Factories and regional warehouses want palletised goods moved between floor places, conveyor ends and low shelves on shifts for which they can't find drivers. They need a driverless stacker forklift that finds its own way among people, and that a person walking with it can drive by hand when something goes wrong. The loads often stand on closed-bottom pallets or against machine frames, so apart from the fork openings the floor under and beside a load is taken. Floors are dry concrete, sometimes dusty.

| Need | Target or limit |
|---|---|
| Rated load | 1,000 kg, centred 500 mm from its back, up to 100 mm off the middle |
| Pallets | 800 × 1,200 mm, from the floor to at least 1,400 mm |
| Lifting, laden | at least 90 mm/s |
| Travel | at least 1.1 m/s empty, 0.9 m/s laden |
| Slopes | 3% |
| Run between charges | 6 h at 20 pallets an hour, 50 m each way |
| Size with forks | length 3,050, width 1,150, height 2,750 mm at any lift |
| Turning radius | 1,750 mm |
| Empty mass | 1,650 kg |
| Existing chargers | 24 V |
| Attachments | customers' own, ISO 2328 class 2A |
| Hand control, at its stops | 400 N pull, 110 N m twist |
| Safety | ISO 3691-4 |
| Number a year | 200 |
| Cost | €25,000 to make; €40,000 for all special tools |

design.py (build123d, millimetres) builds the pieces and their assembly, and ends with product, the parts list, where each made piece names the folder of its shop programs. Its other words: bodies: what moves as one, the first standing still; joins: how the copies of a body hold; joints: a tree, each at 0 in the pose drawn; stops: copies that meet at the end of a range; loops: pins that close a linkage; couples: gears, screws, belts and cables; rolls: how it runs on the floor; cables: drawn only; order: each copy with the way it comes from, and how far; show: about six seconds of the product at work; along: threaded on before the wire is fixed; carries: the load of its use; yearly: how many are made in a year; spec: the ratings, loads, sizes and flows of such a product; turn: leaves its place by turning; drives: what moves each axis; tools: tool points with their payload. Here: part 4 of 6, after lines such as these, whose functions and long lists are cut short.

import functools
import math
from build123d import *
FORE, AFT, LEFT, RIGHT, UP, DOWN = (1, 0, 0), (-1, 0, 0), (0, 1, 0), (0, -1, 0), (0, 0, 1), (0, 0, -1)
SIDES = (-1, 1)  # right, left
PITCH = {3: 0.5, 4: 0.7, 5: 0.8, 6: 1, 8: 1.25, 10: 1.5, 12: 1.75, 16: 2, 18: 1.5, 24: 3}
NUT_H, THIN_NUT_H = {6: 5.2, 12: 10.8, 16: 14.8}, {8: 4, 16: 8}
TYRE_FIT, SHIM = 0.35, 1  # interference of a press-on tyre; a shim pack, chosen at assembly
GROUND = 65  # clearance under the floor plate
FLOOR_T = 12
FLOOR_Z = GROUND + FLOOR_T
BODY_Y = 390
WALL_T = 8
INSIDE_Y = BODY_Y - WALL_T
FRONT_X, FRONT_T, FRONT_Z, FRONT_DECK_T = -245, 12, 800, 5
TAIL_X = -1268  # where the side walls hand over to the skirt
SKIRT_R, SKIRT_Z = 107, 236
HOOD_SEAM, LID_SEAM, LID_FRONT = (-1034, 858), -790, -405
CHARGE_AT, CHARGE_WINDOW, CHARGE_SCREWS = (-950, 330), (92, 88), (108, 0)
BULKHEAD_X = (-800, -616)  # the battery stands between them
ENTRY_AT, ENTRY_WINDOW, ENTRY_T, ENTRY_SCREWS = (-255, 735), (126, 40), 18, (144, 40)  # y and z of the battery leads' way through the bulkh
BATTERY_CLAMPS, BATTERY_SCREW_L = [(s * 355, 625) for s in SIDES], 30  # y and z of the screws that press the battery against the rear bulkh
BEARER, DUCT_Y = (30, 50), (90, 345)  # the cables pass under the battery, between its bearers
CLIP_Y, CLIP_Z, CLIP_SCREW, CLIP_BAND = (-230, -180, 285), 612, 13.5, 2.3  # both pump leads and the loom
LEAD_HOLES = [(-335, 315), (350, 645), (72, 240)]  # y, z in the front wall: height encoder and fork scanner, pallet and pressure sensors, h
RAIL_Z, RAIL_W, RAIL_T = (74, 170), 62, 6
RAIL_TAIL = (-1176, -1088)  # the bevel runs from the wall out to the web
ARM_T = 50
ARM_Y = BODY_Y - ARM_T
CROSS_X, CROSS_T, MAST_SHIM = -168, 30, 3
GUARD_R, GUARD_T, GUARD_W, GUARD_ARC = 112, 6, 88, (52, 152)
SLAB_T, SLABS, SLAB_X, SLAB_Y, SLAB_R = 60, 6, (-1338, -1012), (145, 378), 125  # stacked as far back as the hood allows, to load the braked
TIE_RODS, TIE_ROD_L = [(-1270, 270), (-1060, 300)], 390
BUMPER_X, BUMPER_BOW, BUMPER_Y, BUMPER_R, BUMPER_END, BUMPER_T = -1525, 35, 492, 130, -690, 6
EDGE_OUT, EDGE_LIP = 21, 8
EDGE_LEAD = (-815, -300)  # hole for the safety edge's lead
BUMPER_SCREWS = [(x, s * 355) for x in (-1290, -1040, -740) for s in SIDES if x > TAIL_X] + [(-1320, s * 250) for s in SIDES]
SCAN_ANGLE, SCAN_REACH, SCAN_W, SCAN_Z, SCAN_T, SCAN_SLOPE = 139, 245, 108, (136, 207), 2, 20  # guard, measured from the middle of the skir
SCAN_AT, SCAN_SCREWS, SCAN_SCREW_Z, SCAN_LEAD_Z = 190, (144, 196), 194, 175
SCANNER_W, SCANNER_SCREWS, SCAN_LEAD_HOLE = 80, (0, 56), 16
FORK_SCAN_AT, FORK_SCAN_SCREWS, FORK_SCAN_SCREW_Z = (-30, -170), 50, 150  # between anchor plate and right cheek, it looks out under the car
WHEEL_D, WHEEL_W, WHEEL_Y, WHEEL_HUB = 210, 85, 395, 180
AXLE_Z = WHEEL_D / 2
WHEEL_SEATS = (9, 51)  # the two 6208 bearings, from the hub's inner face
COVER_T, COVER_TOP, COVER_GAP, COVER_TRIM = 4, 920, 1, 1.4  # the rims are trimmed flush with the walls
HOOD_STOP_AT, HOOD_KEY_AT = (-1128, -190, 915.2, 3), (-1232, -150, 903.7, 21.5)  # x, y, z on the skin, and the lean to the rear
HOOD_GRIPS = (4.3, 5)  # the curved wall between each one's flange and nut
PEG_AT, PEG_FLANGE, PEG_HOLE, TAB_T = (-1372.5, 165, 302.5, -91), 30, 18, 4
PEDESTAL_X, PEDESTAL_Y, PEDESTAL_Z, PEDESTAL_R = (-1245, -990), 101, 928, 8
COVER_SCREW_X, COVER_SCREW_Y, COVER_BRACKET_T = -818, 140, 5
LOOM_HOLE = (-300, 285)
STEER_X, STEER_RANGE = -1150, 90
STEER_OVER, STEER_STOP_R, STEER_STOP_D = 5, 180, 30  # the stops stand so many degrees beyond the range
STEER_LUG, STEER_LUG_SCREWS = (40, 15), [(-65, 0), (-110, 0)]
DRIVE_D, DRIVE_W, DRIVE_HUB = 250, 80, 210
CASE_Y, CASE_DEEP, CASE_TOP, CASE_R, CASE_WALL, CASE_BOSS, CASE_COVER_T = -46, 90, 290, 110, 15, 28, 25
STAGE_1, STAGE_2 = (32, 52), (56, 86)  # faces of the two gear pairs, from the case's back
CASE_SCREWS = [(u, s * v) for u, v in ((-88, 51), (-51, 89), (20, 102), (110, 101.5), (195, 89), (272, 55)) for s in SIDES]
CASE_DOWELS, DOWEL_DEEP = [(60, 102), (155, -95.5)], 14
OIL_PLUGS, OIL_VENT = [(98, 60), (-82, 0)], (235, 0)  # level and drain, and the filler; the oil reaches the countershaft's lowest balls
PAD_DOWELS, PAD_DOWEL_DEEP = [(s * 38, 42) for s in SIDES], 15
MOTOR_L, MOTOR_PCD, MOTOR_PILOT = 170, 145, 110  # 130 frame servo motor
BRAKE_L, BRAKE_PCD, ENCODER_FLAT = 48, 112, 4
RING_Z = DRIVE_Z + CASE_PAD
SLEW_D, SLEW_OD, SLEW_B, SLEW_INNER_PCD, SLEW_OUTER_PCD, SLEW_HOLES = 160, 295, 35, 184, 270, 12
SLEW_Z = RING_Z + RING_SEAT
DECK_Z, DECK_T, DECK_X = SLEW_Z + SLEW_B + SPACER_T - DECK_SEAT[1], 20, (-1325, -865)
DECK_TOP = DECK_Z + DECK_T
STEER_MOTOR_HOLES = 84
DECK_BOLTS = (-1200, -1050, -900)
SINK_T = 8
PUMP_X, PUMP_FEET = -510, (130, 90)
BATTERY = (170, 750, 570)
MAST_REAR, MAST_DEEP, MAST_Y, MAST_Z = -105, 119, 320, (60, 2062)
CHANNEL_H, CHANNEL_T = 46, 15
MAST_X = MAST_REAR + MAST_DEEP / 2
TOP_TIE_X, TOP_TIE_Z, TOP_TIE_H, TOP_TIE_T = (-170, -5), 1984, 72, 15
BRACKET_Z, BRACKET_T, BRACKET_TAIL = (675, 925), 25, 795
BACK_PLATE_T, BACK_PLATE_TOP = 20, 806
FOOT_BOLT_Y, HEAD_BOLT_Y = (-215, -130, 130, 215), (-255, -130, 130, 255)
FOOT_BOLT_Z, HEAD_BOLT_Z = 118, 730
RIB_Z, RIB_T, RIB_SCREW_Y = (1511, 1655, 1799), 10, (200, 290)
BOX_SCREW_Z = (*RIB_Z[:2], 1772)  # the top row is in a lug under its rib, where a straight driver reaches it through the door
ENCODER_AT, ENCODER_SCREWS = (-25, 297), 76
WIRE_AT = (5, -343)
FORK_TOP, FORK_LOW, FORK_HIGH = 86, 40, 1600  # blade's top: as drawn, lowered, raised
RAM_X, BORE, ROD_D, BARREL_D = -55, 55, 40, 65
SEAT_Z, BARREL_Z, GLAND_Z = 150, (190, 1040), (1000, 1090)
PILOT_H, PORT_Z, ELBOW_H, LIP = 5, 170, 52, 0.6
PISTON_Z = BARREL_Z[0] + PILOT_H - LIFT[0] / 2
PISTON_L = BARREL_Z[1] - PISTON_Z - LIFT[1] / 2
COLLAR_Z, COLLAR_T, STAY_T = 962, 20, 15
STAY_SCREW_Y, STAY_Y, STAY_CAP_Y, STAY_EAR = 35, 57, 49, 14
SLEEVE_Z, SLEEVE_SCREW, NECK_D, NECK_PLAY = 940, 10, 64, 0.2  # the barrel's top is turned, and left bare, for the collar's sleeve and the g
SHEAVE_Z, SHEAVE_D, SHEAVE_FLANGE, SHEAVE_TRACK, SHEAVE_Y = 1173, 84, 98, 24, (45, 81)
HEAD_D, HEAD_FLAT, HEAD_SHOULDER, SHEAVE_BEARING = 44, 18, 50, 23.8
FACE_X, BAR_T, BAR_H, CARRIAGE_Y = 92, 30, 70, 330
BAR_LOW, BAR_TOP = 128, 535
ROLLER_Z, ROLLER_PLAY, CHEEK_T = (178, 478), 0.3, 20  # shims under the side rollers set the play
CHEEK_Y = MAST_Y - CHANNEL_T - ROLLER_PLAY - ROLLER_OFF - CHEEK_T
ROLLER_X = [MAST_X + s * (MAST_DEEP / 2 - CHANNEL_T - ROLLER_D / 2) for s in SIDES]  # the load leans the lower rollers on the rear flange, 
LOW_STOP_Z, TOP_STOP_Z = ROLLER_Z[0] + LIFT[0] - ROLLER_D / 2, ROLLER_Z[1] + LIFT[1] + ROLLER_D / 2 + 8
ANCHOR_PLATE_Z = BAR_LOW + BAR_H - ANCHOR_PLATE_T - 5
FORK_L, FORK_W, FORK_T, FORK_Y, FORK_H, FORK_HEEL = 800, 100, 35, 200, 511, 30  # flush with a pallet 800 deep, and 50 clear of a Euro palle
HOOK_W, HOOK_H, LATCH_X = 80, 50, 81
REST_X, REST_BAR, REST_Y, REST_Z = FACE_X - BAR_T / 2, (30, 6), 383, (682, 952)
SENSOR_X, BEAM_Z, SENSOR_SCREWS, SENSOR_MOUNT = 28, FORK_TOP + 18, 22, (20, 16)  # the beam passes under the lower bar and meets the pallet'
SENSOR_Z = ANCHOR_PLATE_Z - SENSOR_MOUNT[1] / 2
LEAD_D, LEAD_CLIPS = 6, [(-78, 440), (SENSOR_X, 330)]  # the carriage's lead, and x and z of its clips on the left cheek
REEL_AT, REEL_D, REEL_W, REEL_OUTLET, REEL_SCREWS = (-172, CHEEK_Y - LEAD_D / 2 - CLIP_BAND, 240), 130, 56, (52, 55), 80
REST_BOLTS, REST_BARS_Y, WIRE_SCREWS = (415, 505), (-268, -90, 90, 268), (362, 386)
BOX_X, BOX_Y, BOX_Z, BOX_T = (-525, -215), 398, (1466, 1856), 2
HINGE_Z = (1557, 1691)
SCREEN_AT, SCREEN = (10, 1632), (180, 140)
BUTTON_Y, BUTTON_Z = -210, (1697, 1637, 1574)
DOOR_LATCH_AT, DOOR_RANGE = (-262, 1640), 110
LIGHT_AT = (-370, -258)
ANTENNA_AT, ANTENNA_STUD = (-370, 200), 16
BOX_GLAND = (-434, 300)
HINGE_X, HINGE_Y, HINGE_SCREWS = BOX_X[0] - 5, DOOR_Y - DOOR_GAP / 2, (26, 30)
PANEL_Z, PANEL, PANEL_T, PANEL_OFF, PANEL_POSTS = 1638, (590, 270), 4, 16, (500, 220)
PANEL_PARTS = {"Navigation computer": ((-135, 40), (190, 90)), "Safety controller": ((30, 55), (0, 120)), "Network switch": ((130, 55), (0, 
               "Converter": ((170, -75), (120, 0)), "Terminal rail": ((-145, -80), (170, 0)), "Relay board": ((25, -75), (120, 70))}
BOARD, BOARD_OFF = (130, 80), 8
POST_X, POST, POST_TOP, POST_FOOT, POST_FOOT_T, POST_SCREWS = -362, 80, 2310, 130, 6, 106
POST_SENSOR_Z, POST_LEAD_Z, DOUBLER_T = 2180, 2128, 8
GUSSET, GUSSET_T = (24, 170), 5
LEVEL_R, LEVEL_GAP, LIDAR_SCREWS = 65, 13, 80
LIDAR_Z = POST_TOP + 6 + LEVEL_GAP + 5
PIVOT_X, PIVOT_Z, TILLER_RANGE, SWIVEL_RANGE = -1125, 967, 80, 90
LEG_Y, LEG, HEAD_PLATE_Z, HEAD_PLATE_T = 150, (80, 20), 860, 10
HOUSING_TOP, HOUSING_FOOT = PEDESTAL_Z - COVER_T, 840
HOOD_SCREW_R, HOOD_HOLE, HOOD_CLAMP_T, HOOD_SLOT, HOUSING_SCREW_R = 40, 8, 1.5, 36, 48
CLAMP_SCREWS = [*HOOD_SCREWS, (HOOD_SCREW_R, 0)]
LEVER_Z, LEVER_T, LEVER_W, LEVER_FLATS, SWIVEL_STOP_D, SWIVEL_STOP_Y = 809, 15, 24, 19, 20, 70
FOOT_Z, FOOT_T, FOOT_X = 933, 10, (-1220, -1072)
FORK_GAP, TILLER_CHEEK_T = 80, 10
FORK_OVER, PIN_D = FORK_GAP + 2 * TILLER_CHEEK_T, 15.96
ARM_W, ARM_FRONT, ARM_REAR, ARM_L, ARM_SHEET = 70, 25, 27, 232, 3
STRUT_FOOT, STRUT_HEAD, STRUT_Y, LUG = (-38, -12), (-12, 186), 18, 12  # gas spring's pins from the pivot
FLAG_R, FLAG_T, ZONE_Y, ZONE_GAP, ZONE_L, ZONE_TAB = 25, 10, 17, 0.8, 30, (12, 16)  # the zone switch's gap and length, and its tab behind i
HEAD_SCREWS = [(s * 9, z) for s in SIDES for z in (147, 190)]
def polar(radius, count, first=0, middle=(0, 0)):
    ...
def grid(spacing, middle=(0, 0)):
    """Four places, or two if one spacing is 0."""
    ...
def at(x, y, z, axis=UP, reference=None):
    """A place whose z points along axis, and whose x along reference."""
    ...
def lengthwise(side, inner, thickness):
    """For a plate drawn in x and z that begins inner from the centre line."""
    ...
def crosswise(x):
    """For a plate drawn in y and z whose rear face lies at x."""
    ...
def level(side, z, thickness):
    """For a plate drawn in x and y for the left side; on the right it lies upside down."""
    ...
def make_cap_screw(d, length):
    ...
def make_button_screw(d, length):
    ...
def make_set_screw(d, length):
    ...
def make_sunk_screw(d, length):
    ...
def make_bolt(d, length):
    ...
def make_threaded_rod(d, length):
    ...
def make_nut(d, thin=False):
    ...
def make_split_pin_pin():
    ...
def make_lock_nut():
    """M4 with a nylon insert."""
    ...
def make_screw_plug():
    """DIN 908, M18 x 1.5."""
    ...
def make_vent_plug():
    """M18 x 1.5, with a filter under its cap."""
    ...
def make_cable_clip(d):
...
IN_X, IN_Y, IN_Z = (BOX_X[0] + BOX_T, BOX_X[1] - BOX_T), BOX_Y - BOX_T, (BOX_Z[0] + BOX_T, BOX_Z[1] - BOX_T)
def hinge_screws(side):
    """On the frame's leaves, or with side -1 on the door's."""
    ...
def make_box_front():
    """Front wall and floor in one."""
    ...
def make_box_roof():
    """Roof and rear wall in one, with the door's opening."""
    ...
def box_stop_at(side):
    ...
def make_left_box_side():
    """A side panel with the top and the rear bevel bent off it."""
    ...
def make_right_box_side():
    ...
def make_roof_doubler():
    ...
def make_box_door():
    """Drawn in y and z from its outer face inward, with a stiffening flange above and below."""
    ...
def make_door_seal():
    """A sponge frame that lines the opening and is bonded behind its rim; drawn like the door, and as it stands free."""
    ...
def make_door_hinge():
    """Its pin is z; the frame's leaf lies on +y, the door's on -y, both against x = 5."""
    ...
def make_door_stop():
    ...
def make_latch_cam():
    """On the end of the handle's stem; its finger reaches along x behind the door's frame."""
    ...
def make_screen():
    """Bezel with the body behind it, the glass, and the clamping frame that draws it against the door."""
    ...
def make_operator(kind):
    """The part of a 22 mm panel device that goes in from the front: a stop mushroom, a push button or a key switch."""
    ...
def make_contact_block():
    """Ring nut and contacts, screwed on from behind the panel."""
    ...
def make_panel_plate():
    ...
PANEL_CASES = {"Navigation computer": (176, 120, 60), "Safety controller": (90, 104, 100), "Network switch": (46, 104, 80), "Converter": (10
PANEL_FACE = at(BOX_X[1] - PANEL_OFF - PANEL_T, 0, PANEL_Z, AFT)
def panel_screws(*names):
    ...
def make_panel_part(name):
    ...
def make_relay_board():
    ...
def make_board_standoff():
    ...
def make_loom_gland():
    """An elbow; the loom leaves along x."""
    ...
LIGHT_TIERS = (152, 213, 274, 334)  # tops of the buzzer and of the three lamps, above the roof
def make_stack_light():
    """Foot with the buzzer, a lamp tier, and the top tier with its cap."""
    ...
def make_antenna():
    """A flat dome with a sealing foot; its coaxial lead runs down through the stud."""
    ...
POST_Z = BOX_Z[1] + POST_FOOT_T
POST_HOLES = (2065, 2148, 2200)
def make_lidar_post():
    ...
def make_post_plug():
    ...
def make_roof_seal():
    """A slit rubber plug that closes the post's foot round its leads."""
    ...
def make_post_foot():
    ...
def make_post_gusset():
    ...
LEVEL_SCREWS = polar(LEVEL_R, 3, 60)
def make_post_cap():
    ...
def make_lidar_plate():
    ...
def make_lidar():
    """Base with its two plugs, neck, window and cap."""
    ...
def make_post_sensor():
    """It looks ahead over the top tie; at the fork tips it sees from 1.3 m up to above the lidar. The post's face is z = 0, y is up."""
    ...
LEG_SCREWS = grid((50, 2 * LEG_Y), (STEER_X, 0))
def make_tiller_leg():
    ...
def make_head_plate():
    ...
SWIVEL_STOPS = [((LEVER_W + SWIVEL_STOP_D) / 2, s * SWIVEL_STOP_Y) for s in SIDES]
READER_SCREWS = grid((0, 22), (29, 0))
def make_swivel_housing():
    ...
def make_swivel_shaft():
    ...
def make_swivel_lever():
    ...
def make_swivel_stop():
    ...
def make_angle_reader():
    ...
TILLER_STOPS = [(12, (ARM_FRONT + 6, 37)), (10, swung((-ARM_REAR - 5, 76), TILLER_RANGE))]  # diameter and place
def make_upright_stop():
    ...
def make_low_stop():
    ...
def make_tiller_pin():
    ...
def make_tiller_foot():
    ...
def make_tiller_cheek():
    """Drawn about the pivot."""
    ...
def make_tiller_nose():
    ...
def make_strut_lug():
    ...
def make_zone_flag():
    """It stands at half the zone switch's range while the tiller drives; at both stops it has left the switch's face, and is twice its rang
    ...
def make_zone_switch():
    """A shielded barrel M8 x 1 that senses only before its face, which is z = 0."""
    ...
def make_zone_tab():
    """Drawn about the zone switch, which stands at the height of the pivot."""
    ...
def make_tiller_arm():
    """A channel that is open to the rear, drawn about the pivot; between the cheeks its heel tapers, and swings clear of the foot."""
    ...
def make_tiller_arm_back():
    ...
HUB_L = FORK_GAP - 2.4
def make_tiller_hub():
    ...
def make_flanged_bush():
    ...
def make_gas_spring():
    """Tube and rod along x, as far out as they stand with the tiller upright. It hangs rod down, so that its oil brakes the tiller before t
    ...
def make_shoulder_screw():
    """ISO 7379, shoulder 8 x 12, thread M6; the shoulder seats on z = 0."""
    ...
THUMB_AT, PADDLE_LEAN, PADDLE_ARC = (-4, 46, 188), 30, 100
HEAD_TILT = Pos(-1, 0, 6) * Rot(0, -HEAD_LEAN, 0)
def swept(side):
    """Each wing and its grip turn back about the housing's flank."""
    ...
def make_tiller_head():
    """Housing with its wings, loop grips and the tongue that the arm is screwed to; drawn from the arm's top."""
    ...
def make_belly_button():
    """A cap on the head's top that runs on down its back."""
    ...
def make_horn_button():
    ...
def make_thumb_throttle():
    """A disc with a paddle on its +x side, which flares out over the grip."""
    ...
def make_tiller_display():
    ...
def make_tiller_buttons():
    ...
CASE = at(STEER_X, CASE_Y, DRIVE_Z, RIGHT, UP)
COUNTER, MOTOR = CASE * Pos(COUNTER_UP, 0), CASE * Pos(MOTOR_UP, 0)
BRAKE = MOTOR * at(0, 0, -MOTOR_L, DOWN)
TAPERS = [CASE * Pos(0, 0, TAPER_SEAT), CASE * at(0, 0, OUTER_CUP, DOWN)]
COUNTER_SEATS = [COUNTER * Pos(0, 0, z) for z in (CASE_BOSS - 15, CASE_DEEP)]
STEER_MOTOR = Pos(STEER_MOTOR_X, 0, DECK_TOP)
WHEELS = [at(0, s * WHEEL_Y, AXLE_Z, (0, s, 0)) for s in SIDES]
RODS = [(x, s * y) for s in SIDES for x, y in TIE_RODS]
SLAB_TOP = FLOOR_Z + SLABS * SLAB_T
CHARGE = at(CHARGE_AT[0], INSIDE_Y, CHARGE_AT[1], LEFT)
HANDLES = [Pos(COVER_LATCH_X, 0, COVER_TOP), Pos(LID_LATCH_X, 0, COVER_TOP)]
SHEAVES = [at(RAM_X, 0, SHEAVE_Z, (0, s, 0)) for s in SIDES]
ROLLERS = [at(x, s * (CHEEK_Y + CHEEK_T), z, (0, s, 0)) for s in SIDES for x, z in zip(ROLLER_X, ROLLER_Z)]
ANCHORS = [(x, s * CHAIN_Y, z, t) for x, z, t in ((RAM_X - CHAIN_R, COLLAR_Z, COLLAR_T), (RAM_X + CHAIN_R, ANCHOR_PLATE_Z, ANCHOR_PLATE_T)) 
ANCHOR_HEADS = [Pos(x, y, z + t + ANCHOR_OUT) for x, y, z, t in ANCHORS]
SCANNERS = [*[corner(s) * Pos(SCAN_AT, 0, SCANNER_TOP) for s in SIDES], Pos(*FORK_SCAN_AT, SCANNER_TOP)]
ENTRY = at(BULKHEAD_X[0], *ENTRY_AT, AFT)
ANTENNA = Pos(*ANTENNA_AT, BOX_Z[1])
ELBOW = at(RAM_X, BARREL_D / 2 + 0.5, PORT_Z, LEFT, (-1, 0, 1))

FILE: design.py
ENCODER = at(ENCODER_AT[0], -MAST_Y, ENCODER_AT[1], RIGHT)
SENSOR = at(SENSOR_X, SENSOR_MOUNT[0] / 2, SENSOR_Z, LEFT)

REEL = at(*REEL_AT, RIGHT)
CHEEK_CLIPS = [at(x, CHEEK_Y, z, RIGHT) for x, z in LEAD_CLIPS]
HOOD_STOP, HOOD_KEY = hood_seat(*HOOD_STOP_AT), hood_seat(*HOOD_KEY_AT)
PEGS = [hood_seat(PEG_AT[0], s * PEG_AT[1], *PEG_AT[2:]) for s in SIDES]
TABS = [at(TAIL_X - SKIRT_R + WALL_T, s * PEG_AT[1], PEG_AT[2], FORE) for s in SIDES]
BOX_SCREWS = [at(IN_X[1], s * y, z, AFT) for s in SIDES for y in RIB_SCREW_Y for z in BOX_SCREW_Z]
SCREEN_PLACE = at(BOX_X[0], *SCREEN_AT, AFT)
DOOR_LATCH = at(BOX_X[0], *DOOR_LATCH_AT, AFT)
DOOR_DEVICES = [at(BOX_X[0], BUTTON_Y, z, AFT) for z in BUTTON_Z]
BOARD_SCREWS = panel_screws("Relay board")
LIGHT = Pos(*LIGHT_AT, BOX_Z[1])
LIDAR = Pos(POST_X, 0, LIDAR_Z)
POST_SENSOR = at(POST_X + POST / 2, 0, POST_SENSOR_Z, FORE)
HEAD_PLATE_TOP = HEAD_PLATE_Z + HEAD_PLATE_T
SWIVEL_SEATS = [Pos(STEER_X, 0, z) for z in (HOUSING_FOOT, HOUSING_TOP - 12)]
PIVOT, ARM = at(PIVOT_X, 0, PIVOT_Z, RIGHT), Pos(PIVOT_X, 0, PIVOT_Z)
STRUT = PIVOT * Pos(*STRUT_HEAD, STRUT_Y) * Rot(0, 0, math.degrees(math.atan2(STRUT_FOOT[1] - STRUT_HEAD[1], STRUT_FOOT[0] - STRUT_HEAD[0])))
LUGS = [PIVOT * Pos(*STRUT_FOOT, STRUT_Y - 6), PIVOT * Pos(*STRUT_HEAD, STRUT_Y - 6) * Rot(0, 0, -90)]  # their faces
ZONE = at(PIVOT_X - FLAG_R - ZONE_GAP, ZONE_Y, PIVOT_Z, AFT)
CLIPS = [at(BULKHEAD_X[0], y, CLIP_Z, AFT) for y in CLIP_Y]
HEAD = ARM * Pos(0, 0, ARM_L) * HEAD_TILT
WIRE_EYE = (WIRE_AT[0], -CARRIAGE_Y - REST_BAR[1] - 4, WIRE_EYE_Z)


def rail_cap_at(side):
    along = Vector(RAIL_BEVEL.X, side * RAIL_BEVEL.Y).normalized()
    return at(RAIL_TAIL[0], side * BODY_Y, 0, (along.Y, -along.X, 0), tuple(along)) * Pos(0, 0, -side * RAIL_T / 2)


def spread(place, spots, z=0, way=UP):
    """A place at each spot of a place's plane, z above it."""
    return [place * at(x, y, z, way) for x, y in spots]


if __name__ == "__main__":
    cap, button, sunk, bolt, nut = (functools.cache(maker) for maker in (make_cap_screw, make_button_screw, make_sunk_screw, make_bolt, make_nut))
    ring, shaft_clip, bore_clip, operator = (functools.cache(maker) for maker in (make_ring, make_shaft_clip, make_bore_clip, make_operator))
    bearing_6208, bearing_6205, bearing_6005, bearing_3206 = make_bearing(40, 80, 18), make_bearing(25, 52, 15), make_bearing(25, 47, 12), make_bearing(30, 62, SHEAVE_BEARING)
    taper, slewing, roller, hinge, strut = make_taper_bearing(), make_slewing_bearing(), make_combined_roller(), make_door_hinge(), make_gas_spring()
    traction, brake, encoder, steering, power = make_traction_motor(), make_brake(), make_motor_encoder(), make_steering_motor(), make_power_unit()
    height, screen, light, lidar, contacts, entry = make_height_encoder(), make_screen(), make_stack_light(), make_lidar(), make_contact_block(), make_lead_entry()
    floor = Pos(0, 0, 0)

    def each(places, piece):
        return [place * piece for place in places]

    assembly = Compound(children=[
        Pos(0, 0, GROUND) * make_floor_plate(),  # Floor plate
        lengthwise(-1, INSIDE_Y, WALL_T) * make_right_wall(),  # Right wall
        lengthwise(1, INSIDE_Y, WALL_T) * make_left_wall(),  # Left wall
        crosswise(FRONT_X - FRONT_T) * make_front_wall(),  # Front wall
        *each(map(crosswise, BULKHEAD_X), make_bulkhead()),  # Bulkhead
        *each([Pos(0, s * (INSIDE_Y - BEARER[0] / 2), FLOOR_Z) for s in SIDES], make_battery_bearer()),  # Battery bearer
        floor * make_skirt(),  # Skirt
        *each(TABS, make_hood_tab()),  # Hood tab
        *each(TABS, make_grommet(PEG_HOLE, 12, TAB_T)),  # Peg grommet
        Pos(0, -BODY_Y) * make_right_rail(),  # Right rail
        Pos(0, BODY_Y) * make_left_rail(),  # Left rail
        *each(map(rail_cap_at, SIDES), make_rail_cap()),  # Rail cap
        *each([lengthwise(s, ARM_Y, ARM_T) for s in SIDES], make_wheel_arm()),  # Wheel arm
        crosswise(CROSS_X) * make_cross_member(),  # Cross member
        *each([lengthwise(s, BODY_Y, GUARD_W) * Pos(0, AXLE_Z) for s in SIDES], make_mudguard()),  # Mudguard
        *each([Pos(0, s * LEDGE_Y, DECK_Z) for s in SIDES], make_deck_ledge()),  # Deck ledge
        floor * make_front_deck(),  # Front deck
        *each([Pos(0, s * COVER_SCREW_Y) for s in SIDES], make_cover_bracket()),  # Cover bracket
        *each(map(corner, SIDES), make_scanner_guard()),  # Scanner guard
        *each([corner(s) * Pos(0, 0, SCAN_Z[1]) for s in SIDES], make_scanner_roof()),  # Scanner roof
        *each(map(corner, SIDES), make_scanner_bracket()),  # Scanner bracket
        Pos(0, FORK_SCAN_AT[1]) * make_fork_scanner_bracket(),  # Fork scanner bracket
        *each(spread(crosswise(MAST_REAR), grid((FORK_SCAN_SCREWS, 0), (FORK_SCAN_AT[1], FORK_SCAN_SCREW_Z)), SCAN_BRACKET_T), cap(6, 16)),  # Bracket screw
        at(MAST_REAR, FORK_SCAN_AT[1], SCAN_LEAD_Z, FORE) * make_grommet(SCAN_LEAD_HOLE, 10, SCAN_BRACKET_T),  # Bracket grommet
        *each(SCANNERS, make_scanner()),  # Scanner
        *each([p for place in SCANNERS for p in spread(place, grid(SCANNER_SCREWS), SCAN_BRACKET_T)], button(4, 12)),  # Scanner screw
        *each([corner(s) * at(x, t * SCAN_W / 2, SCAN_SCREW_Z, (0, t, 0)) for s in SIDES for t in SIDES for x in SCAN_SCREWS], button(5, 8)),  # Guard screw
        Pos(0, 0, GROUND - BUMPER_T) * make_bumper_plate(),  # Bumper plate
        Pos(0, 0, GROUND - BUMPER_T) * make_safety_edge(),  # Safety edge
        *each([Pos(BUMPER_END, s * (BUMPER_Y - EDGE_LIP - EDGE_END_L / 2), GROUND - BUMPER_T) for s in SIDES], make_edge_end()),  # Edge end
        *each(spread(floor, BUMPER_SCREWS, GROUND - BUMPER_T, DOWN), bolt(10, 16)),  # Bumper bolt
        *each([level(s, FLOOR_Z + k * SLAB_T, SLAB_T) for s in SIDES for k in range(SLABS)], make_counterweight_slab()),  # Counterweight slab
        *each(spread(floor, RODS, GROUND + TIE_ROD_L), make_threaded_rod(12, TIE_ROD_L)),  # Tie rod
        *each(spread(floor, RODS, SLAB_TOP), ring(24, 13, 2.5)),  # Tie rod washer
        *each(spread(floor, RODS, SLAB_TOP + 2.5), nut(12)),  # Tie rod nut
        CHARGE * make_charging_socket(),  # Charging socket
        *each(spread(CHARGE, grid(CHARGE_SCREWS), WALL_T), sunk(4, 16)),  # Socket screw
        Pos(*LOOM_HOLE, FRONT_Z) * make_grommet(35, 28, FRONT_DECK_T),  # Loom grommet
        *each(spread(crosswise(FRONT_X - FRONT_T), LEAD_HOLES), make_grommet(34, 27, FRONT_T)),  # Wall grommet
        *each([corner(s) * at(SKIRT_R - WALL_T, 0, SCAN_LEAD_Z, FORE) for s in SIDES], make_grommet(16, 10, WALL_T)),  # Skirt grommet
        Pos(*EDGE_LEAD, GROUND) * make_grommet(14, 8, FLOOR_T),  # Floor grommet
        *each(CLIPS, make_cable_clip(12)),  # Cable clip
        *each([clip * Pos(CLIP_SCREW, 0, 1.8) for clip in CLIPS], cap(5, 8)),  # Clip screw

        *each([at(0, s * ARM_Y, AXLE_Z, (0, s, 0)) for s in SIDES], make_stub_axle()),  # Stub axle
        *each([at(0, s * ARM_Y, AXLE_Z, (0, -s, 0)) for s in SIDES], ring(50, 13, 4)),  # Axle washer
        *each([at(0, s * (ARM_Y - 4), AXLE_Z, (0, -s, 0)) for s in SIDES], bolt(12, 25)),  # Axle bolt
        *each(WHEELS, make_load_wheel_hub()),  # Load wheel hub
        *each(WHEELS, make_tyre(WHEEL_D, WHEEL_HUB, WHEEL_W)),  # Load tyre
        *each([wheel * Pos(0, 0, z) for wheel in WHEELS for z in WHEEL_SEATS], bearing_6208[0]),  # Wheel bearing inner
        *each([wheel * Pos(0, 0, z) for wheel in WHEELS for z in WHEEL_SEATS], bearing_6208[1]),  # Wheel bearing outer
        *each([wheel * Pos(0, 0, WHEEL_SEATS[1] + 18) for wheel in WHEELS], bore_clip(80)),  # Hub circlip
        *each([wheel * Pos(0, 0, WHEEL_SEATS[1] + 18) for wheel in WHEELS], shaft_clip(40)),  # Axle circlip

        CASE * make_gear_case(),  # Gear case
        CASE * Pos(0, 0, CASE_DEEP) * make_gear_case_cover(),  # Gear case cover
        *each(spread(CASE, CASE_SCREWS, CASE_DEEP + CASE_COVER_T), cap(6, 40)),  # Case screw
        *each(spread(CASE, CASE_DOWELS, CASE_DEEP - DOWEL_DEEP), ring(6, 0, 2 * DOWEL_DEEP, 0.6)),  # Case dowel
        *each(spread(CASE, [*OIL_PLUGS, OIL_VENT], CASE_DEEP + CASE_COVER_T), ring(22, 18.2, 1.5)),  # Plug ring
        *each(spread(CASE, OIL_PLUGS, CASE_DEEP + CASE_COVER_T + 1.5), make_screw_plug()),  # Oil plug
        CASE * Pos(*OIL_VENT, CASE_DEEP + CASE_COVER_T + 1.5) * make_vent_plug(),  # Vent plug
        CASE * Pos(0, 0, OUTER_CUP) * ring(79.8, 63.2, SHIM),  # Taper shim
        CASE * Pos(0, 0, 1) * make_lip_seal(40, 62, 7),  # Output seal
        *each(TAPERS, taper[0]),  # Taper cone
        *each(TAPERS, taper[1]),  # Taper cup
        CASE * make_output_shaft(),  # Output shaft
        CASE * make_output_gear(),  # Output gear
        CASE * key_at(40, OUTPUT_KEY[0]) * make_key(40, OUTPUT_KEY[1]),  # Output key
        CASE * key_at(35, WHEEL_KEY[0]) * make_key(35, WHEEL_KEY[1]),  # Wheel key
        CASE * Pos(0, 0, WHEEL_SEAT[0]) * make_drive_wheel_hub(),  # Drive wheel hub
        CASE * Pos(0, 0, WHEEL_SEAT[0]) * make_tyre(DRIVE_D, DRIVE_HUB, DRIVE_W),  # Drive tyre
        CASE * at(0, 0, WHEEL_SEAT[0], DOWN) * ring(45, 17, 6),  # Wheel washer
        CASE * at(0, 0, WHEEL_SEAT[0] - 6, DOWN) * bolt(16, 35),  # Wheel bolt
        COUNTER * make_countershaft(),  # Countershaft
        COUNTER * make_counter_gear(),  # Counter gear
        COUNTER * key_at(25, COUNTER_KEY[0]) * make_key(25, COUNTER_KEY[1]),  # Counter key
        *each(COUNTER_SEATS, bearing_6205[0]),  # Counter bearing inner
        *each(COUNTER_SEATS, bearing_6205[1]),  # Counter bearing outer
        MOTOR * traction[0],  # Traction motor
        MOTOR * traction[1],  # Traction rotor
        *each(spread(MOTOR, polar(MOTOR_PCD / 2, 4, 45), -12, DOWN), cap(8, 20)),  # Motor screw
        MOTOR * make_motor_pinion(),  # Motor pinion
        MOTOR * key_at(14, MOTOR_KEY[0]) * make_key(14, MOTOR_KEY[1]),  # Motor key
        MOTOR * Pos(0, 0, STAGE_1[1]) * shaft_clip(14),  # Pinion circlip
        MOTOR * key_at(19, BRAKE_KEY[0]) * make_key(19, BRAKE_KEY[1]),  # Brake key
        BRAKE * brake[0],  # Brake body
        BRAKE * brake[1],  # Brake disc
        *each(spread(BRAKE, polar(BRAKE_PCD / 2, 3), BRAKE_L), cap(6, 60)),  # Brake screw
        BRAKE * Pos(0, 0, BRAKE_L) * encoder[0],  # Encoder reader
        BRAKE * Pos(0, 0, BRAKE_L + 4) * encoder[1],  # Encoder ring
        *each(spread(BRAKE, grid((0, 56)), BRAKE_L + 3), cap(4, 10)),  # Encoder screw
        Pos(STEER_X, 0, RING_Z) * make_ring_gear(),  # Ring gear
        *each(spread(Pos(STEER_X, 0), RING_HANGERS, SLEW_Z - 14), cap(12, 30)),  # Hanger screw
        *each(spread(Pos(STEER_X, 0), RING_DOWELS, RING_Z - PAD_DOWEL_DEEP), ring(10, 0, 2 * PAD_DOWEL_DEEP, 1)),  # Pad dowel
        Pos(STEER_X, 0, RING_Z - STEER_LUG[1]) * make_steering_lug(),  # Steering lug
        *each(spread(Pos(STEER_X, 0), STEER_LUG_SCREWS, RING_Z - STEER_LUG[1], DOWN), bolt(10, 30)),  # Lug bolt
        Pos(STEER_X, 0, SLEW_Z) * slewing[0],  # Slewing outer ring
        Pos(STEER_X, 0, SLEW_Z) * slewing[1],  # Slewing inner ring
        *each(spread(Pos(STEER_X, 0), polar(SLEW_OUTER_PCD / 2, SLEW_HOLES, 15), SLEW_Z + SLEW_B - 10.8), cap(10, 45)),  # Ring screw
        Pos(STEER_X, 0, SLEW_Z + SLEW_B) * make_slewing_spacer(),  # Slewing spacer
        *each(spread(Pos(STEER_X, 0), polar(SLEW_INNER_PCD / 2, SLEW_HOLES, 15), DECK_TOP), cap(10, 50)),  # Slewing screw
        Pos(0, 0, DECK_Z) * make_drive_deck(),  # Drive deck
        *each([Pos(STEER_X, 0) * Rot(0, 0, s * STEER_STOP_ANGLE) * at(STEER_STOP_R, 0, DECK_Z, DOWN) for s in SIDES], make_steering_stop()),  # Steering stop
        *each([Pos(x, s * LEDGE_Y, DECK_TOP) for s in SIDES for x in DECK_BOLTS], cap(12, 40)),  # Deck screw
        STEER_MOTOR * steering[0],  # Steering motor
        STEER_MOTOR * steering[1],  # Steering shaft
        *each(spread(STEER_MOTOR, grid((STEER_MOTOR_HOLES, STEER_MOTOR_HOLES)), 12), cap(8, 25)),  # Steering motor screw
        STEER_MOTOR * make_steering_pinion(),  # Steering pinion
        STEER_MOTOR * key_at(22, STEER_KEY[0]) * make_key(22, STEER_KEY[1]),  # Steering key
        STEER_MOTOR * at(0, 0, STEER_FACE[0], DOWN) * ring(30, 8.4, 3),  # Pinion washer
        STEER_MOTOR * at(0, 0, STEER_FACE[0] - 3, DOWN) * cap(8, 20),  # Pinion screw

        Pos(0, 0, DECK_TOP) * make_controller_plate(),  # Controller plate
        deck_place("Traction controller") * make_deck_part("Traction controller"),  # Traction controller
        deck_place("Steering controller") * make_deck_part("Steering controller"),  # Steering controller
        deck_place("Main contactor") * make_deck_part("Main contactor"),  # Main contactor
        deck_place("Pump contactor") * make_deck_part("Pump contactor"),  # Pump contactor
        deck_place("Fuse holder") * make_deck_part("Fuse holder"),  # Fuse holder
        deck_place("Body IO module") * make_deck_part("Body IO module"),  # Body IO module
        deck_place("Steering fuse") * make_deck_part("Steering fuse"),  # Steering fuse
        deck_place("Charge fuse") * make_deck_part("Charge fuse"),  # Charge fuse
        deck_place("Terminal box") * make_deck_part("Terminal box"),  # Terminal box
        deck_place("Motion monitor") * make_deck_part("Motion monitor"),  # Motion monitor
        *each(spread(floor, deck_screws(*CONTROLLERS), DECK_TOP + SINK_T + 5), cap(6, 30)),  # Controller screw
        *each(spread(floor, deck_screws(*SWITCHGEAR), DECK_TOP + 5), cap(6, 16)),  # Switchgear screw
        Pos(BATTERY_X, 0, BATTERY_Z) * make_battery(),  # Battery
        *each(spread(crosswise(BATTERY_X + BATTERY[0] / 2), BATTERY_CLAMPS, BATTERY_SCREW_L), bolt(12, BATTERY_SCREW_L)),  # Battery screw
        *each(spread(crosswise(BULKHEAD_X[1]), BATTERY_CLAMPS, WALL_T), nut(12)),  # Battery lock nut
        ENTRY * entry[0],  # Entry frame
        ENTRY * entry[1],  # Entry grommet
        *each(spread(ENTRY, grid(ENTRY_SCREWS), ENTRY_T), cap(5, 25)),  # Entry screw
        Pos(PUMP_X, 0, FLOOR_Z) * power[0],  # Pump block
        at(PUMP_X, 0, FLOOR_Z + PUMP_Z, RIGHT) * power[1],  # Pump motor
        at(PUMP_X, 0, FLOOR_Z + PUMP_Z, LEFT) * power[2],  # Oil tank
        *each(spread(floor, grid(PUMP_FEET, (PUMP_X, 0)), FLOOR_Z + 8), cap(8, 20)),  # Pump screw

        floor * make_hood(),  # Hood
        Pos(STEER_X, 0, HOUSING_TOP) * make_hood_insert(),  # Hood insert
        Pos(STEER_X, 0, PEDESTAL_Z) * make_hood_clamp(),  # Hood clamp
        *each(spread(Pos(STEER_X, 0), CLAMP_SCREWS, PEDESTAL_Z + HOOD_CLAMP_T), button(5, 16)),  # Hood screw
        *each(PEGS, make_hood_peg()),  # Hood peg
        floor * make_top_cover(),  # Top cover
        Pos(HOOD_SEAM[0], 0, HOUSING_TOP) * make_cover_tongue(),  # Cover tongue
        *each([Pos(COVER_SCREW_X, s * COVER_SCREW_Y, COVER_TOP) for s in SIDES], button(5, 10)),  # Cover screw
        floor * make_battery_lid(),  # Battery lid
        Pos(LID_SEAM, 0, COVER_TOP - COVER_T) * make_lid_stiffener(),  # Lid stiffener
        *each(map(lid_screw_at, SIDES), button(5, 10)),  # Lid screw
        *each(HANDLES, make_flush_handle(130, 50)),  # Cover handle
        *each([handle * Pos(0, 0, -COVER_T - 6) for handle in HANDLES], ring(30, 22, 6)),  # Cover handle nut

        Pos(MAST_X, -MAST_Y) * make_right_upright(),  # Right upright
        Pos(MAST_X, MAST_Y) * Rot(0, 0, 180) * make_left_upright(),  # Left upright
        *each([Pos(MAST_X, s * (MAST_Y - CHANNEL_T)) * Rot(0, 0, 90 + 90 * s) for s in SIDES], make_carriage_stop()),  # Carriage stop
        *each([at(ROLLER_X[1], s * (MAST_Y - CHANNEL_T), TOP_STOP_Z, (0, -s, 0)) for s in SIDES], cap(10, 12)),  # Top stop
        Pos(0, 0, TOP_TIE_Z) * make_top_tie(),  # Top tie
        crosswise(CROSS_X + CROSS_T + MAST_SHIM) * make_lower_tie(),  # Lower tie
        *each([at(CROSS_X + CROSS_T, 0, FOOT_BOLT_Z, FORE, (0, s, 0)) for s in SIDES], make_mast_shim()),  # Mast shim
        *each([lengthwise(s, MAST_Y, BRACKET_T) for s in SIDES], make_mast_bracket()),  # Mast bracket
        crosswise(FRONT_X) * make_mast_back_plate(),  # Mast back plate
        at(0, SEAT_W / 2, 0, RIGHT) * make_cylinder_seat(),  # Cylinder seat
        *each([level(s, z - RIB_T / 2, RIB_T) for s in SIDES for z in RIB_Z], make_box_rib()),  # Box rib
        *each([at(BOX_X[1], s * sum(RIB_SCREW_Y) / 2, BOX_SCREW_Z[2], FORE) for s in SIDES], make_rib_lug()),  # Rib lug
        *each([at(MAST_REAR, y, FOOT_BOLT_Z, FORE) for y in FOOT_BOLT_Y], bolt(16, 60)),  # Mast foot bolt
        *each([at(FRONT_X + BACK_PLATE_T, y, HEAD_BOLT_Z, FORE) for y in HEAD_BOLT_Y], bolt(12, 35)),  # Mast head bolt
        ENCODER * height[0],  # Wire drum
        ENCODER * height[1],  # Height encoder
        *each(spread(ENCODER, grid((0, ENCODER_SCREWS)), 22), cap(5, 30)),  # Drum screw
        REEL * make_cable_reel(),  # Cable reel
        *each(spread(crosswise(FRONT_X), grid((REEL_SCREWS, 0), REEL_AT[1:]), 5), cap(6, 16)),  # Reel screw

        Pos(RAM_X, 0, SEAT_Z) * make_cylinder_base(),  # Cylinder base
        Pos(RAM_X, 0, BARREL_Z[0]) * make_cylinder_barrel(),  # Cylinder barrel
        Pos(RAM_X, 0, COLLAR_Z) * make_anchor_collar(),  # Anchor collar
        Pos(RAM_X, 0, SLEEVE_Z) * make_collar_sleeve(),  # Collar sleeve
        at(RAM_X, NECK_D / 2 + 8, SLEEVE_Z + SLEEVE_SCREW, LEFT) * make_set_screw(6, 8),  # Barrel set screw
        Pos(RAM_X, 0, BACK_PLATE_TOP) * make_cylinder_stay(),  # Cylinder stay
        Pos(RAM_X, 0, BACK_PLATE_TOP) * make_stay_cap(),  # Stay cap
        Pos(RAM_X, 0, BACK_PLATE_TOP) * make_stay_liner(),  # Stay liner
        *each([at(RAM_X + STAY_EAR, s * STAY_CAP_Y, BACK_PLATE_TOP + STAY_T / 2, FORE) for s in SIDES], cap(6, 30)),  # Stay cap screw
        *each([Pos(FRONT_X + BACK_PLATE_T / 2, s * STAY_SCREW_Y, BACK_PLATE_TOP + STAY_T) for s in SIDES], cap(10, 30)),  # Stay screw
        Pos(RAM_X, 0, GLAND_Z[0]) * make_cylinder_gland(),  # Cylinder gland
        at(RAM_X - GLAND_D / 2, 0, GLAND_Z[0] + GLAND_VENT, AFT) * make_breather(),  # Breather
        Pos(RAM_X, 0, GLAND_Z[0] + GLAND_BUSH) * ring(ROD_D + 4, ROD_D, 30, 0.5),  # Rod bush
        Pos(RAM_X, 0, GLAND_Z[0] + GLAND_WIPER) * make_lip_seal(ROD_D, ROD_D + 10, 7, inward=LIP),  # Rod wiper
        ELBOW * make_hose_elbow(),  # Hose elbow
        ELBOW * Pos(0, 0, ELBOW_H) * make_pressure_sensor(),  # Pressure sensor
        Pos(RAM_X, 0, PISTON_Z) * make_piston(),  # Piston
        at(RAM_X, 0, PISTON_Z + PISTON_SEAL + 8, DOWN) * make_lip_seal(BORE - 10, BORE, 7, outward=LIP),  # Piston seal
        Pos(RAM_X, 0, PISTON_Z + GUIDE_Z) * make_guide_ring(),  # Guide ring
        Pos(RAM_X, 0, PISTON_Z + PISTON_L) * make_piston_rod(),  # Piston rod

        at(RAM_X, 0, SHEAVE_Z, LEFT, UP) * make_crosshead(),  # Crosshead
        Pos(RAM_X, 0, SHEAVE_Z + HEAD_FLAT) * make_chain_guard(),  # Chain guard
        Pos(RAM_X, 0, SHEAVE_Z + HEAD_FLAT + 3) * cap(10, 50),  # Crosshead screw
        *each(SHEAVES, make_chain_wheel()),  # Chain wheel
        *each([sheave * Pos(0, 0, HEAD_SHOULDER) for sheave in SHEAVES], bearing_3206[0]),  # Chain bearing inner
        *each([sheave * Pos(0, 0, HEAD_SHOULDER) for sheave in SHEAVES], bearing_3206[1]),  # Chain bearing outer
        *each([sheave * Pos(0, 0, HEAD_SHOULDER + SHEAVE_BEARING) for sheave in SHEAVES], bore_clip(62)),  # Chain wheel circlip
        *each([sheave * Pos(0, 0, HEAD_SHOULDER + SHEAVE_BEARING) for sheave in SHEAVES], shaft_clip(30)),  # Crosshead circlip
        *each(ANCHOR_HEADS[:2], make_chain_anchor(ADJUSTER_L)),  # Chain adjuster
        *each(ANCHOR_HEADS[2:], make_chain_anchor(ANCHOR_L)),  # Chain anchor
        *each([Pos(x, y, z + t) for x, y, z, t in ANCHORS], nut(16, thin=True)),  # Anchor top nut
        *each([at(x, y, z, DOWN) for x, y, z, _ in ANCHORS], ring(30, 17, ANCHOR_WASHER)),  # Anchor washer
        *each([at(x, y, z - ANCHOR_WASHER, DOWN) for x, y, z, _ in ANCHORS], nut(16)),  # Anchor nut
        *each([at(x, y, z - ANCHOR_WASHER - NUT_H[16], DOWN) for x, y, z, _ in ANCHORS], nut(16)),  # Anchor lock nut
        *each([head * at(-8, 0, SPLIT_PIN_UP - (ADJUSTER_L, ANCHOR_L)[k // 2], AFT) for k, head in enumerate(ANCHOR_HEADS)], make_split_pin_pin()),  # Anchor split pin

        Pos(FACE_X, 0, BAR_TOP) * make_upper_bar(),  # Upper bar
        at(FACE_X, 0, BAR_LOW, DOWN) * make_lower_bar(),  # Lower bar
        *each([Pos(REST_X, s * (CARRIAGE_Y - 10)) for s in SIDES], make_carriage_post()),  # Carriage post
        *each([lengthwise(s, CHEEK_Y, CHEEK_T) for s in SIDES], make_carriage_cheek()),  # Carriage cheek
        Pos(0, 0, ANCHOR_PLATE_Z) * make_anchor_plate(),  # Anchor plate
        *each(ROLLERS, roller[0]),  # Roller stud
        *each(ROLLERS, roller[1]),  # Roller
        *each(ROLLERS, roller[2]),  # Roller cap
        *each([Pos(FACE_X + FORK_T, s * FORK_Y, FORK_TOP) for s in SIDES], make_fork()),  # Fork
        *each([Pos(FACE_X, s * FORK_Y, BAR_TOP) for s in SIDES], make_upper_hook()),  # Upper hook
        *each([at(FACE_X, s * FORK_Y, BAR_LOW - 1, DOWN) for s in SIDES], make_lower_hook()),  # Lower hook
        *each([Pos(LATCH_X, s * FORK_Y, BAR_TOP + HOOK_H) for s in SIDES], make_fork_latch()),  # Fork latch
        *each([Pos(REST_X, s * (CARRIAGE_Y + REST_BAR[1] / 2)) for s in SIDES], make_backrest_leg()),  # Backrest leg
        crosswise(REST_X) * make_backrest_hoop(),  # Backrest hoop
        at(REST_X, 0, REST_Z[0] + 2 + REST_BAR[1] / 2, LEFT) * make_backrest_rail(),  # Backrest rail
        *each([Pos(REST_X, y) for y in REST_BARS_Y], make_backrest_bar()),  # Backrest bar
        *each([at(REST_X, s * (CARRIAGE_Y + REST_BAR[1]), z, (0, s, 0)) for s in SIDES for z in REST_BOLTS], bolt(10, 20)),  # Backrest bolt
        lengthwise(-1, CARRIAGE_Y + REST_BAR[1], 4) * make_wire_bracket(),  # Wire bracket
        *each([at(REST_X, WIRE_EYE[1], z, RIGHT) for z in WIRE_SCREWS], cap(4, 8)),  # Wire bracket screw
        SENSOR * make_pallet_sensor(),  # Pallet sensor
        *each(spread(SENSOR, grid((SENSOR_SCREWS, 0)), 20), cap(4, 30)),  # Pallet sensor screw
        Pos(0, 0, SENSOR_Z) * make_sensor_mount(),  # Sensor mount
        at(FACE_X, 0, SENSOR_Z, FORE) * sunk(6, 40),  # Mount screw
        *each(CHEEK_CLIPS, make_cable_clip(LEAD_D)),  # Lead clip
        *each([clip * Pos(CLIP_SCREW, 0, 1.8) for clip in CHEEK_CLIPS], cap(5, 8)),  # Lead clip screw

        floor * make_box_front(),  # Box front
        floor * make_box_roof(),  # Box roof
        floor * make_right_box_side(),  # Right box side
        floor * make_left_box_side(),  # Left box side
        Pos(POST_X, 0, IN_Z[1] - DOUBLER_T) * make_roof_doubler(),  # Roof doubler
        *each([at(BOX_X[1], y, z, AFT) for y, z in grid(PANEL_POSTS, (0, PANEL_Z))], ring(7.1, 5, PANEL_OFF)),  # Panel standoff
        *each(BOX_SCREWS, ring(17, 6.4, 3)),  # Box washer
        *each([place * Pos(0, 0, 3) for place in BOX_SCREWS], cap(6, 16)),  # Box screw
        PANEL_FACE * Pos(0, 0, -PANEL_T) * make_panel_plate(),  # Panel plate
        *each(spread(PANEL_FACE, grid(PANEL_POSTS)), button(5, 10)),  # Panel screw
        PANEL_FACE * Pos(*PANEL_PARTS["Navigation computer"][0]) * make_panel_part("Navigation computer"),  # Navigation computer
        PANEL_FACE * Pos(*PANEL_PARTS["Safety controller"][0]) * make_panel_part("Safety controller"),  # Safety controller
        PANEL_FACE * Pos(*PANEL_PARTS["Network switch"][0]) * make_panel_part("Network switch"),  # Network switch
        PANEL_FACE * Pos(*PANEL_PARTS["Converter"][0]) * make_panel_part("Converter"),  # Converter
        PANEL_FACE * Pos(*PANEL_PARTS["Terminal rail"][0]) * make_panel_part("Terminal rail"),  # Terminal rail
        *each(spread(PANEL_FACE, panel_screws(*PANEL_CASES), 5), cap(4, 10)),  # Unit screw
        *each(spread(PANEL_FACE, BOARD_SCREWS), make_board_standoff()),  # Board standoff
        PANEL_FACE * Pos(*PANEL_PARTS["Relay board"][0], BOARD_OFF) * make_relay_board(),  # Relay board
        *each(spread(PANEL_FACE, BOARD_SCREWS, BOARD_OFF + 1.6), cap(3, 6)),  # Board screw
        at(*BOX_GLAND, BOX_Z[0], DOWN) * make_loom_gland(),  # Loom gland
        Pos(*BOX_GLAND, IN_Z[0]) * ring(42, 32, 6),  # Loom gland nut
        *each(map(box_stop_at, SIDES), operator("stop")),  # Box stop button
        *each([box_stop_at(s) * Pos(0, 0, -BOX_T) for s in SIDES], contacts),  # Box stop contacts
        *each([crosswise(IN_X[0]) * Pos(s * HINGE_Y, sum(HINGE_Z) / 2) for s in SIDES], make_door_stop()),  # Door stop
        crosswise(BOX_X[0]) * make_door_seal(),  # Door seal
        crosswise(BOX_X[0]) * make_box_door(),  # Box door
        *each([Pos(HINGE_X, HINGE_Y, z) for z in HINGE_Z], hinge[0]),  # Frame leaf
        *each([Pos(HINGE_X, HINGE_Y, z) for z in HINGE_Z], hinge[1]),  # Door leaf
        *each([at(BOX_X[0] - 3, y, z, AFT) for y, z in hinge_screws(1)], button(4, 12)),  # Frame leaf screw
        *each([at(IN_X[0], y, z, FORE, UP) for y, z in hinge_screws(1)], make_lock_nut()),  # Frame leaf nut
        *each([at(BOX_X[0] - 3, y, z, AFT) for y, z in hinge_screws(-1)], button(4, 12)),  # Door leaf screw
        *each([at(IN_X[0], y, z, FORE, UP) for y, z in hinge_screws(-1)], make_lock_nut()),  # Door leaf nut
        DOOR_LATCH * make_flush_handle(120, 30, lock=True),  # Door latch
        DOOR_LATCH * Pos(0, 0, -BOX_T - 6) * ring(30, 22, 6),  # Door latch nut
        DOOR_LATCH * make_latch_cam(),  # Door latch cam
        SCREEN_PLACE * screen[0],  # Screen
        SCREEN_PLACE * screen[1],  # Screen glass
        SCREEN_PLACE * screen[2],  # Screen clamp
        DOOR_DEVICES[0] * operator("push"),  # Halt button
        DOOR_DEVICES[0] * Pos(0, 0, -BOX_T) * contacts,  # Halt contacts
        DOOR_DEVICES[1] * operator("push"),  # Start button
        DOOR_DEVICES[1] * Pos(0, 0, -BOX_T) * contacts,  # Start contacts
        DOOR_DEVICES[2] * operator("key"),  # Mode switch
        DOOR_DEVICES[2] * Pos(0, 0, -BOX_T) * contacts,  # Mode contacts
        LIGHT * light[0],  # Stack light foot
        LIGHT * Pos(0, 0, LIGHT_TIERS[0]) * light[1],  # Green lamp
        LIGHT * Pos(0, 0, LIGHT_TIERS[1]) * light[1],  # Amber lamp
        LIGHT * Pos(0, 0, LIGHT_TIERS[2]) * light[2],  # Red lamp
        LIGHT * Pos(0, 0, -BOX_T - 6) * ring(30, 22, 6),  # Stack light nut
        ANTENNA * make_antenna(),  # Antenna
        ANTENNA * Pos(0, 0, -BOX_T - 5) * ring(24, ANTENNA_STUD, 5),  # Antenna nut

        Pos(POST_X, 0) * make_lidar_post(),  # Lidar post
        at(POST_X + POST / 2 - 3, 0, POST_LEAD_Z, FORE) * make_grommet(22, 17, 3),  # Post grommet
        *each([at(POST_X - POST / 2, 0, z, AFT) for z in POST_HOLES], make_post_plug()),  # Post plug
        Pos(POST_X, 0, IN_Z[1] - DOUBLER_T) * make_roof_seal(),  # Roof grommet
        Pos(POST_X, 0, BOX_Z[1]) * make_post_foot(),  # Post foot
        *each([Pos(POST_X, 0) * Rot(0, 0, 90 * k) * at(POST / 2, GUSSET_T / 2, POST_Z, RIGHT) for k in range(4)], make_post_gusset()),  # Post gusset
        Pos(POST_X, 0, POST_TOP) * make_post_cap(),  # Post cap
        *each(spread(Pos(POST_X, 0), grid((POST_SCREWS, POST_SCREWS)), POST_Z), cap(8, 16)),  # Post screw
        LIDAR * Pos(0, 0, -5) * make_lidar_plate(),  # Lidar plate
        *each(spread(LIDAR, LEVEL_SCREWS), button(6, 35)),  # Levelling screw
        *each([place for z in (LIDAR_Z - 5 - NUT_H[6], POST_TOP + 6, POST_TOP - NUT_H[6]) for place in spread(Pos(POST_X, 0), LEVEL_SCREWS, z)], nut(6)),  # Levelling nut
        LIDAR * lidar[0],  # Lidar base
        LIDAR * lidar[1],  # Lidar neck
        LIDAR * lidar[2],  # Lidar window
        LIDAR * lidar[3],  # Lidar cap
        *each(spread(LIDAR, polar(LIDAR_SCREWS / 2, 4, 45), -5, DOWN), cap(5, 12)),  # Lidar screw
        POST_SENSOR * make_post_sensor(),  # Overhang sensor
        *each(spread(POST_SENSOR, grid((44, 0)), 3), cap(3, 6)),  # Overhang sensor screw

        *each([Pos(STEER_X, s * LEG_Y) for s in SIDES], make_tiller_leg()),  # Tiller leg
        Pos(0, 0, HEAD_PLATE_Z) * make_head_plate(),  # Head plate
        *each(spread(floor, LEG_SCREWS, HEAD_PLATE_TOP), cap(10, 25)),  # Head plate screw
        Pos(STEER_X, 0) * make_swivel_housing(),  # Swivel housing
        *each(spread(Pos(STEER_X, 0), polar(HOUSING_SCREW_R, 4, 45), HEAD_PLATE_Z, DOWN), cap(8, 25)),  # Housing screw
        *each(SWIVEL_SEATS, bearing_6005[0]),  # Swivel bearing inner
        *each(SWIVEL_SEATS, bearing_6005[1]),  # Swivel bearing outer
        *each(spread(Pos(STEER_X, 0), SWIVEL_STOPS, LEVER_Z - 1), make_swivel_stop()),  # Swivel stop
        Pos(STEER_X, 0, HOUSING_FOOT) * make_angle_reader(),  # Angle reader
        *each(spread(Pos(STEER_X, 0), READER_SCREWS, HOUSING_FOOT - 14, DOWN), cap(3, 20)),  # Reader screw
        Pos(STEER_X, 0) * make_swivel_shaft(),  # Swivel shaft
        *each([at(STEER_X, 0, z, DOWN, LEFT) for z in (HOUSING_FOOT, LEVER_Z)], shaft_clip(25)),  # Swivel circlip
        Pos(STEER_X, 0, HOUSING_FOOT - 12) * ring(42, 25.06, 8),  # Angle ring
        Pos(STEER_X, 0, LEVER_Z) * make_swivel_lever(),  # Swivel lever
        HOOD_STOP * operator("stop"),  # Hood stop button
        HOOD_STOP * Pos(0, 0, -HOOD_GRIPS[0]) * contacts,  # Hood stop contacts
        HOOD_KEY * operator("key"),  # Key switch
        HOOD_KEY * Pos(0, 0, -HOOD_GRIPS[1]) * contacts,  # Key contacts
        Pos(0, 0, FOOT_Z) * make_tiller_foot(),  # Tiller foot
        *each([lengthwise(s, FORK_GAP / 2, TILLER_CHEEK_T) * Pos(PIVOT_X, PIVOT_Z) for s in SIDES], make_tiller_cheek()),  # Tiller cheek
        PIVOT * make_tiller_nose(),  # Tiller nose
        *each([lug * Pos(0, 0, -LUG) for lug in LUGS], make_strut_lug()),  # Strut lug
        PIVOT * make_tiller_pin(),  # Tiller pin
        *each([at(PIVOT_X, s * FORK_OVER / 2, PIVOT_Z, (0, s, 0)) for s in SIDES], ring(22, 16.1, SHIM)),  # Pin shim
        *each([at(PIVOT_X, s * (FORK_OVER / 2 + SHIM), PIVOT_Z, (0, s, 0)) for s in SIDES], shaft_clip(16)),  # Pin circlip
        PIVOT * Pos(*TILLER_STOPS[0][1], -FORK_OVER / 2) * make_upright_stop(),  # Upright stop
        PIVOT * Pos(*TILLER_STOPS[1][1], -FORK_OVER / 2) * make_low_stop(),  # Low stop
        ZONE * make_zone_switch(),  # Zone switch
        ZONE * Pos(0, 0, ZONE_TAB[0]) * make_zone_tab(),  # Zone tab
        *each([ZONE * Pos(0, 0, z) * Rot(0, 0, 30) for z in (ZONE_TAB[0] - THIN_NUT_H[8], ZONE_TAB[1])], nut(8, thin=True)),  # Zone switch nut
        PIVOT * Pos(0, 0, -ZONE_Y - FLAG_T / 2) * make_zone_flag(),  # Zone flag
        ARM * make_tiller_arm(),  # Tiller arm
        ARM * crosswise(-ARM_REAR) * make_tiller_arm_back(),  # Tiller arm back
        PIVOT * make_tiller_hub(),  # Tiller hub
        *each([at(PIVOT_X, s * HUB_L / 2, PIVOT_Z, (0, s, 0)) for s in SIDES], make_flanged_bush()),  # Tiller bush
        STRUT * strut[0],  # Gas spring tube
        STRUT * strut[1],  # Gas spring rod
        *each(LUGS, make_shoulder_screw()),  # Strut screw
        ARM * Pos(0, 0, ARM_L) * make_tiller_head(),  # Tiller head
        HEAD * make_belly_button(),  # Belly button
        HEAD * make_horn_button(),  # Horn button
        *each([HEAD * at(THUMB_AT[0], s * THUMB_AT[1], THUMB_AT[2], (0, s, 0), UP) * Rot(0, 0, -s * PADDLE_LEAN) for s in SIDES], make_thumb_throttle()),  # Thumb throttle
        HEAD * make_tiller_display(),  # Tiller display
        *each([HEAD * swept(s) * at(16, s * 80, 74, FORE) * Rot(0, 0, -s * 30) for s in SIDES], make_tiller_buttons()),  # Tiller buttons
        *each([ARM * at(ARM_FRONT, y, z, FORE) for y, z in HEAD_SCREWS], button(6, 12)),  # Tiller head screw
    ])


# ---------------------------------------------------------------- words for the product

BLACK, FORK_PAINT, LIME, ZINC, STEEL, CASE_GREY = "#16181a paint", "#222426 paint", "#a2de2c plastic", "zinc steel", "ground steel", "#2b2d30 plastic"
S235, S355, C45, DC01, GEAR_STEEL, SHAFT_STEEL = "mild steel S235", "structural steel S355", "steel C45", "steel DC01", "case-hardening steel 16MnCr5", "alloy steel 42CrMo4"
MAST_ROLLER = "combined mast roller bearing 4.058, 88.4 x 30, with side roller, shims and weld-in stud 45, 72 kN static"


def made(material, finish, *names, **more):
    return {name: {"folder": name.lower().replace(" ", "_"), "material": material, "finish": finish, **more} for name in names}


def standard(title, *names, **more):
    return {name: {"bought": title, **more} for name in names}


def unit(title, material, parts):
    """A bought unit; parts: name, and its finish, grams and threads."""
    return {name: {"bought": title, "material": material, "finish": finish, "grams": grams, **({"threads": threads} if threads else {})} for name, (finish, grams, *threads) in parts.items()}


def thread(d, start, end, male=False, pitch=None, spot=(0, 0)):
    return {"male": male, "d": d, "pitch": pitch or PITCH[d], "from": [*spot, start], "to": [*spot, end]}


def threads(d, spots, start, end):
    return [thread(d, start, end, spot=spot) for spot in spots]


def panel_device(title, head, finish, block):
    return unit(title, "PA6, zinc", {head: (finish, 45, thread(22, 0, -16, True, 1)), block: (CASE_GREY, 35, thread(22, 0, -16, pitch=1))})
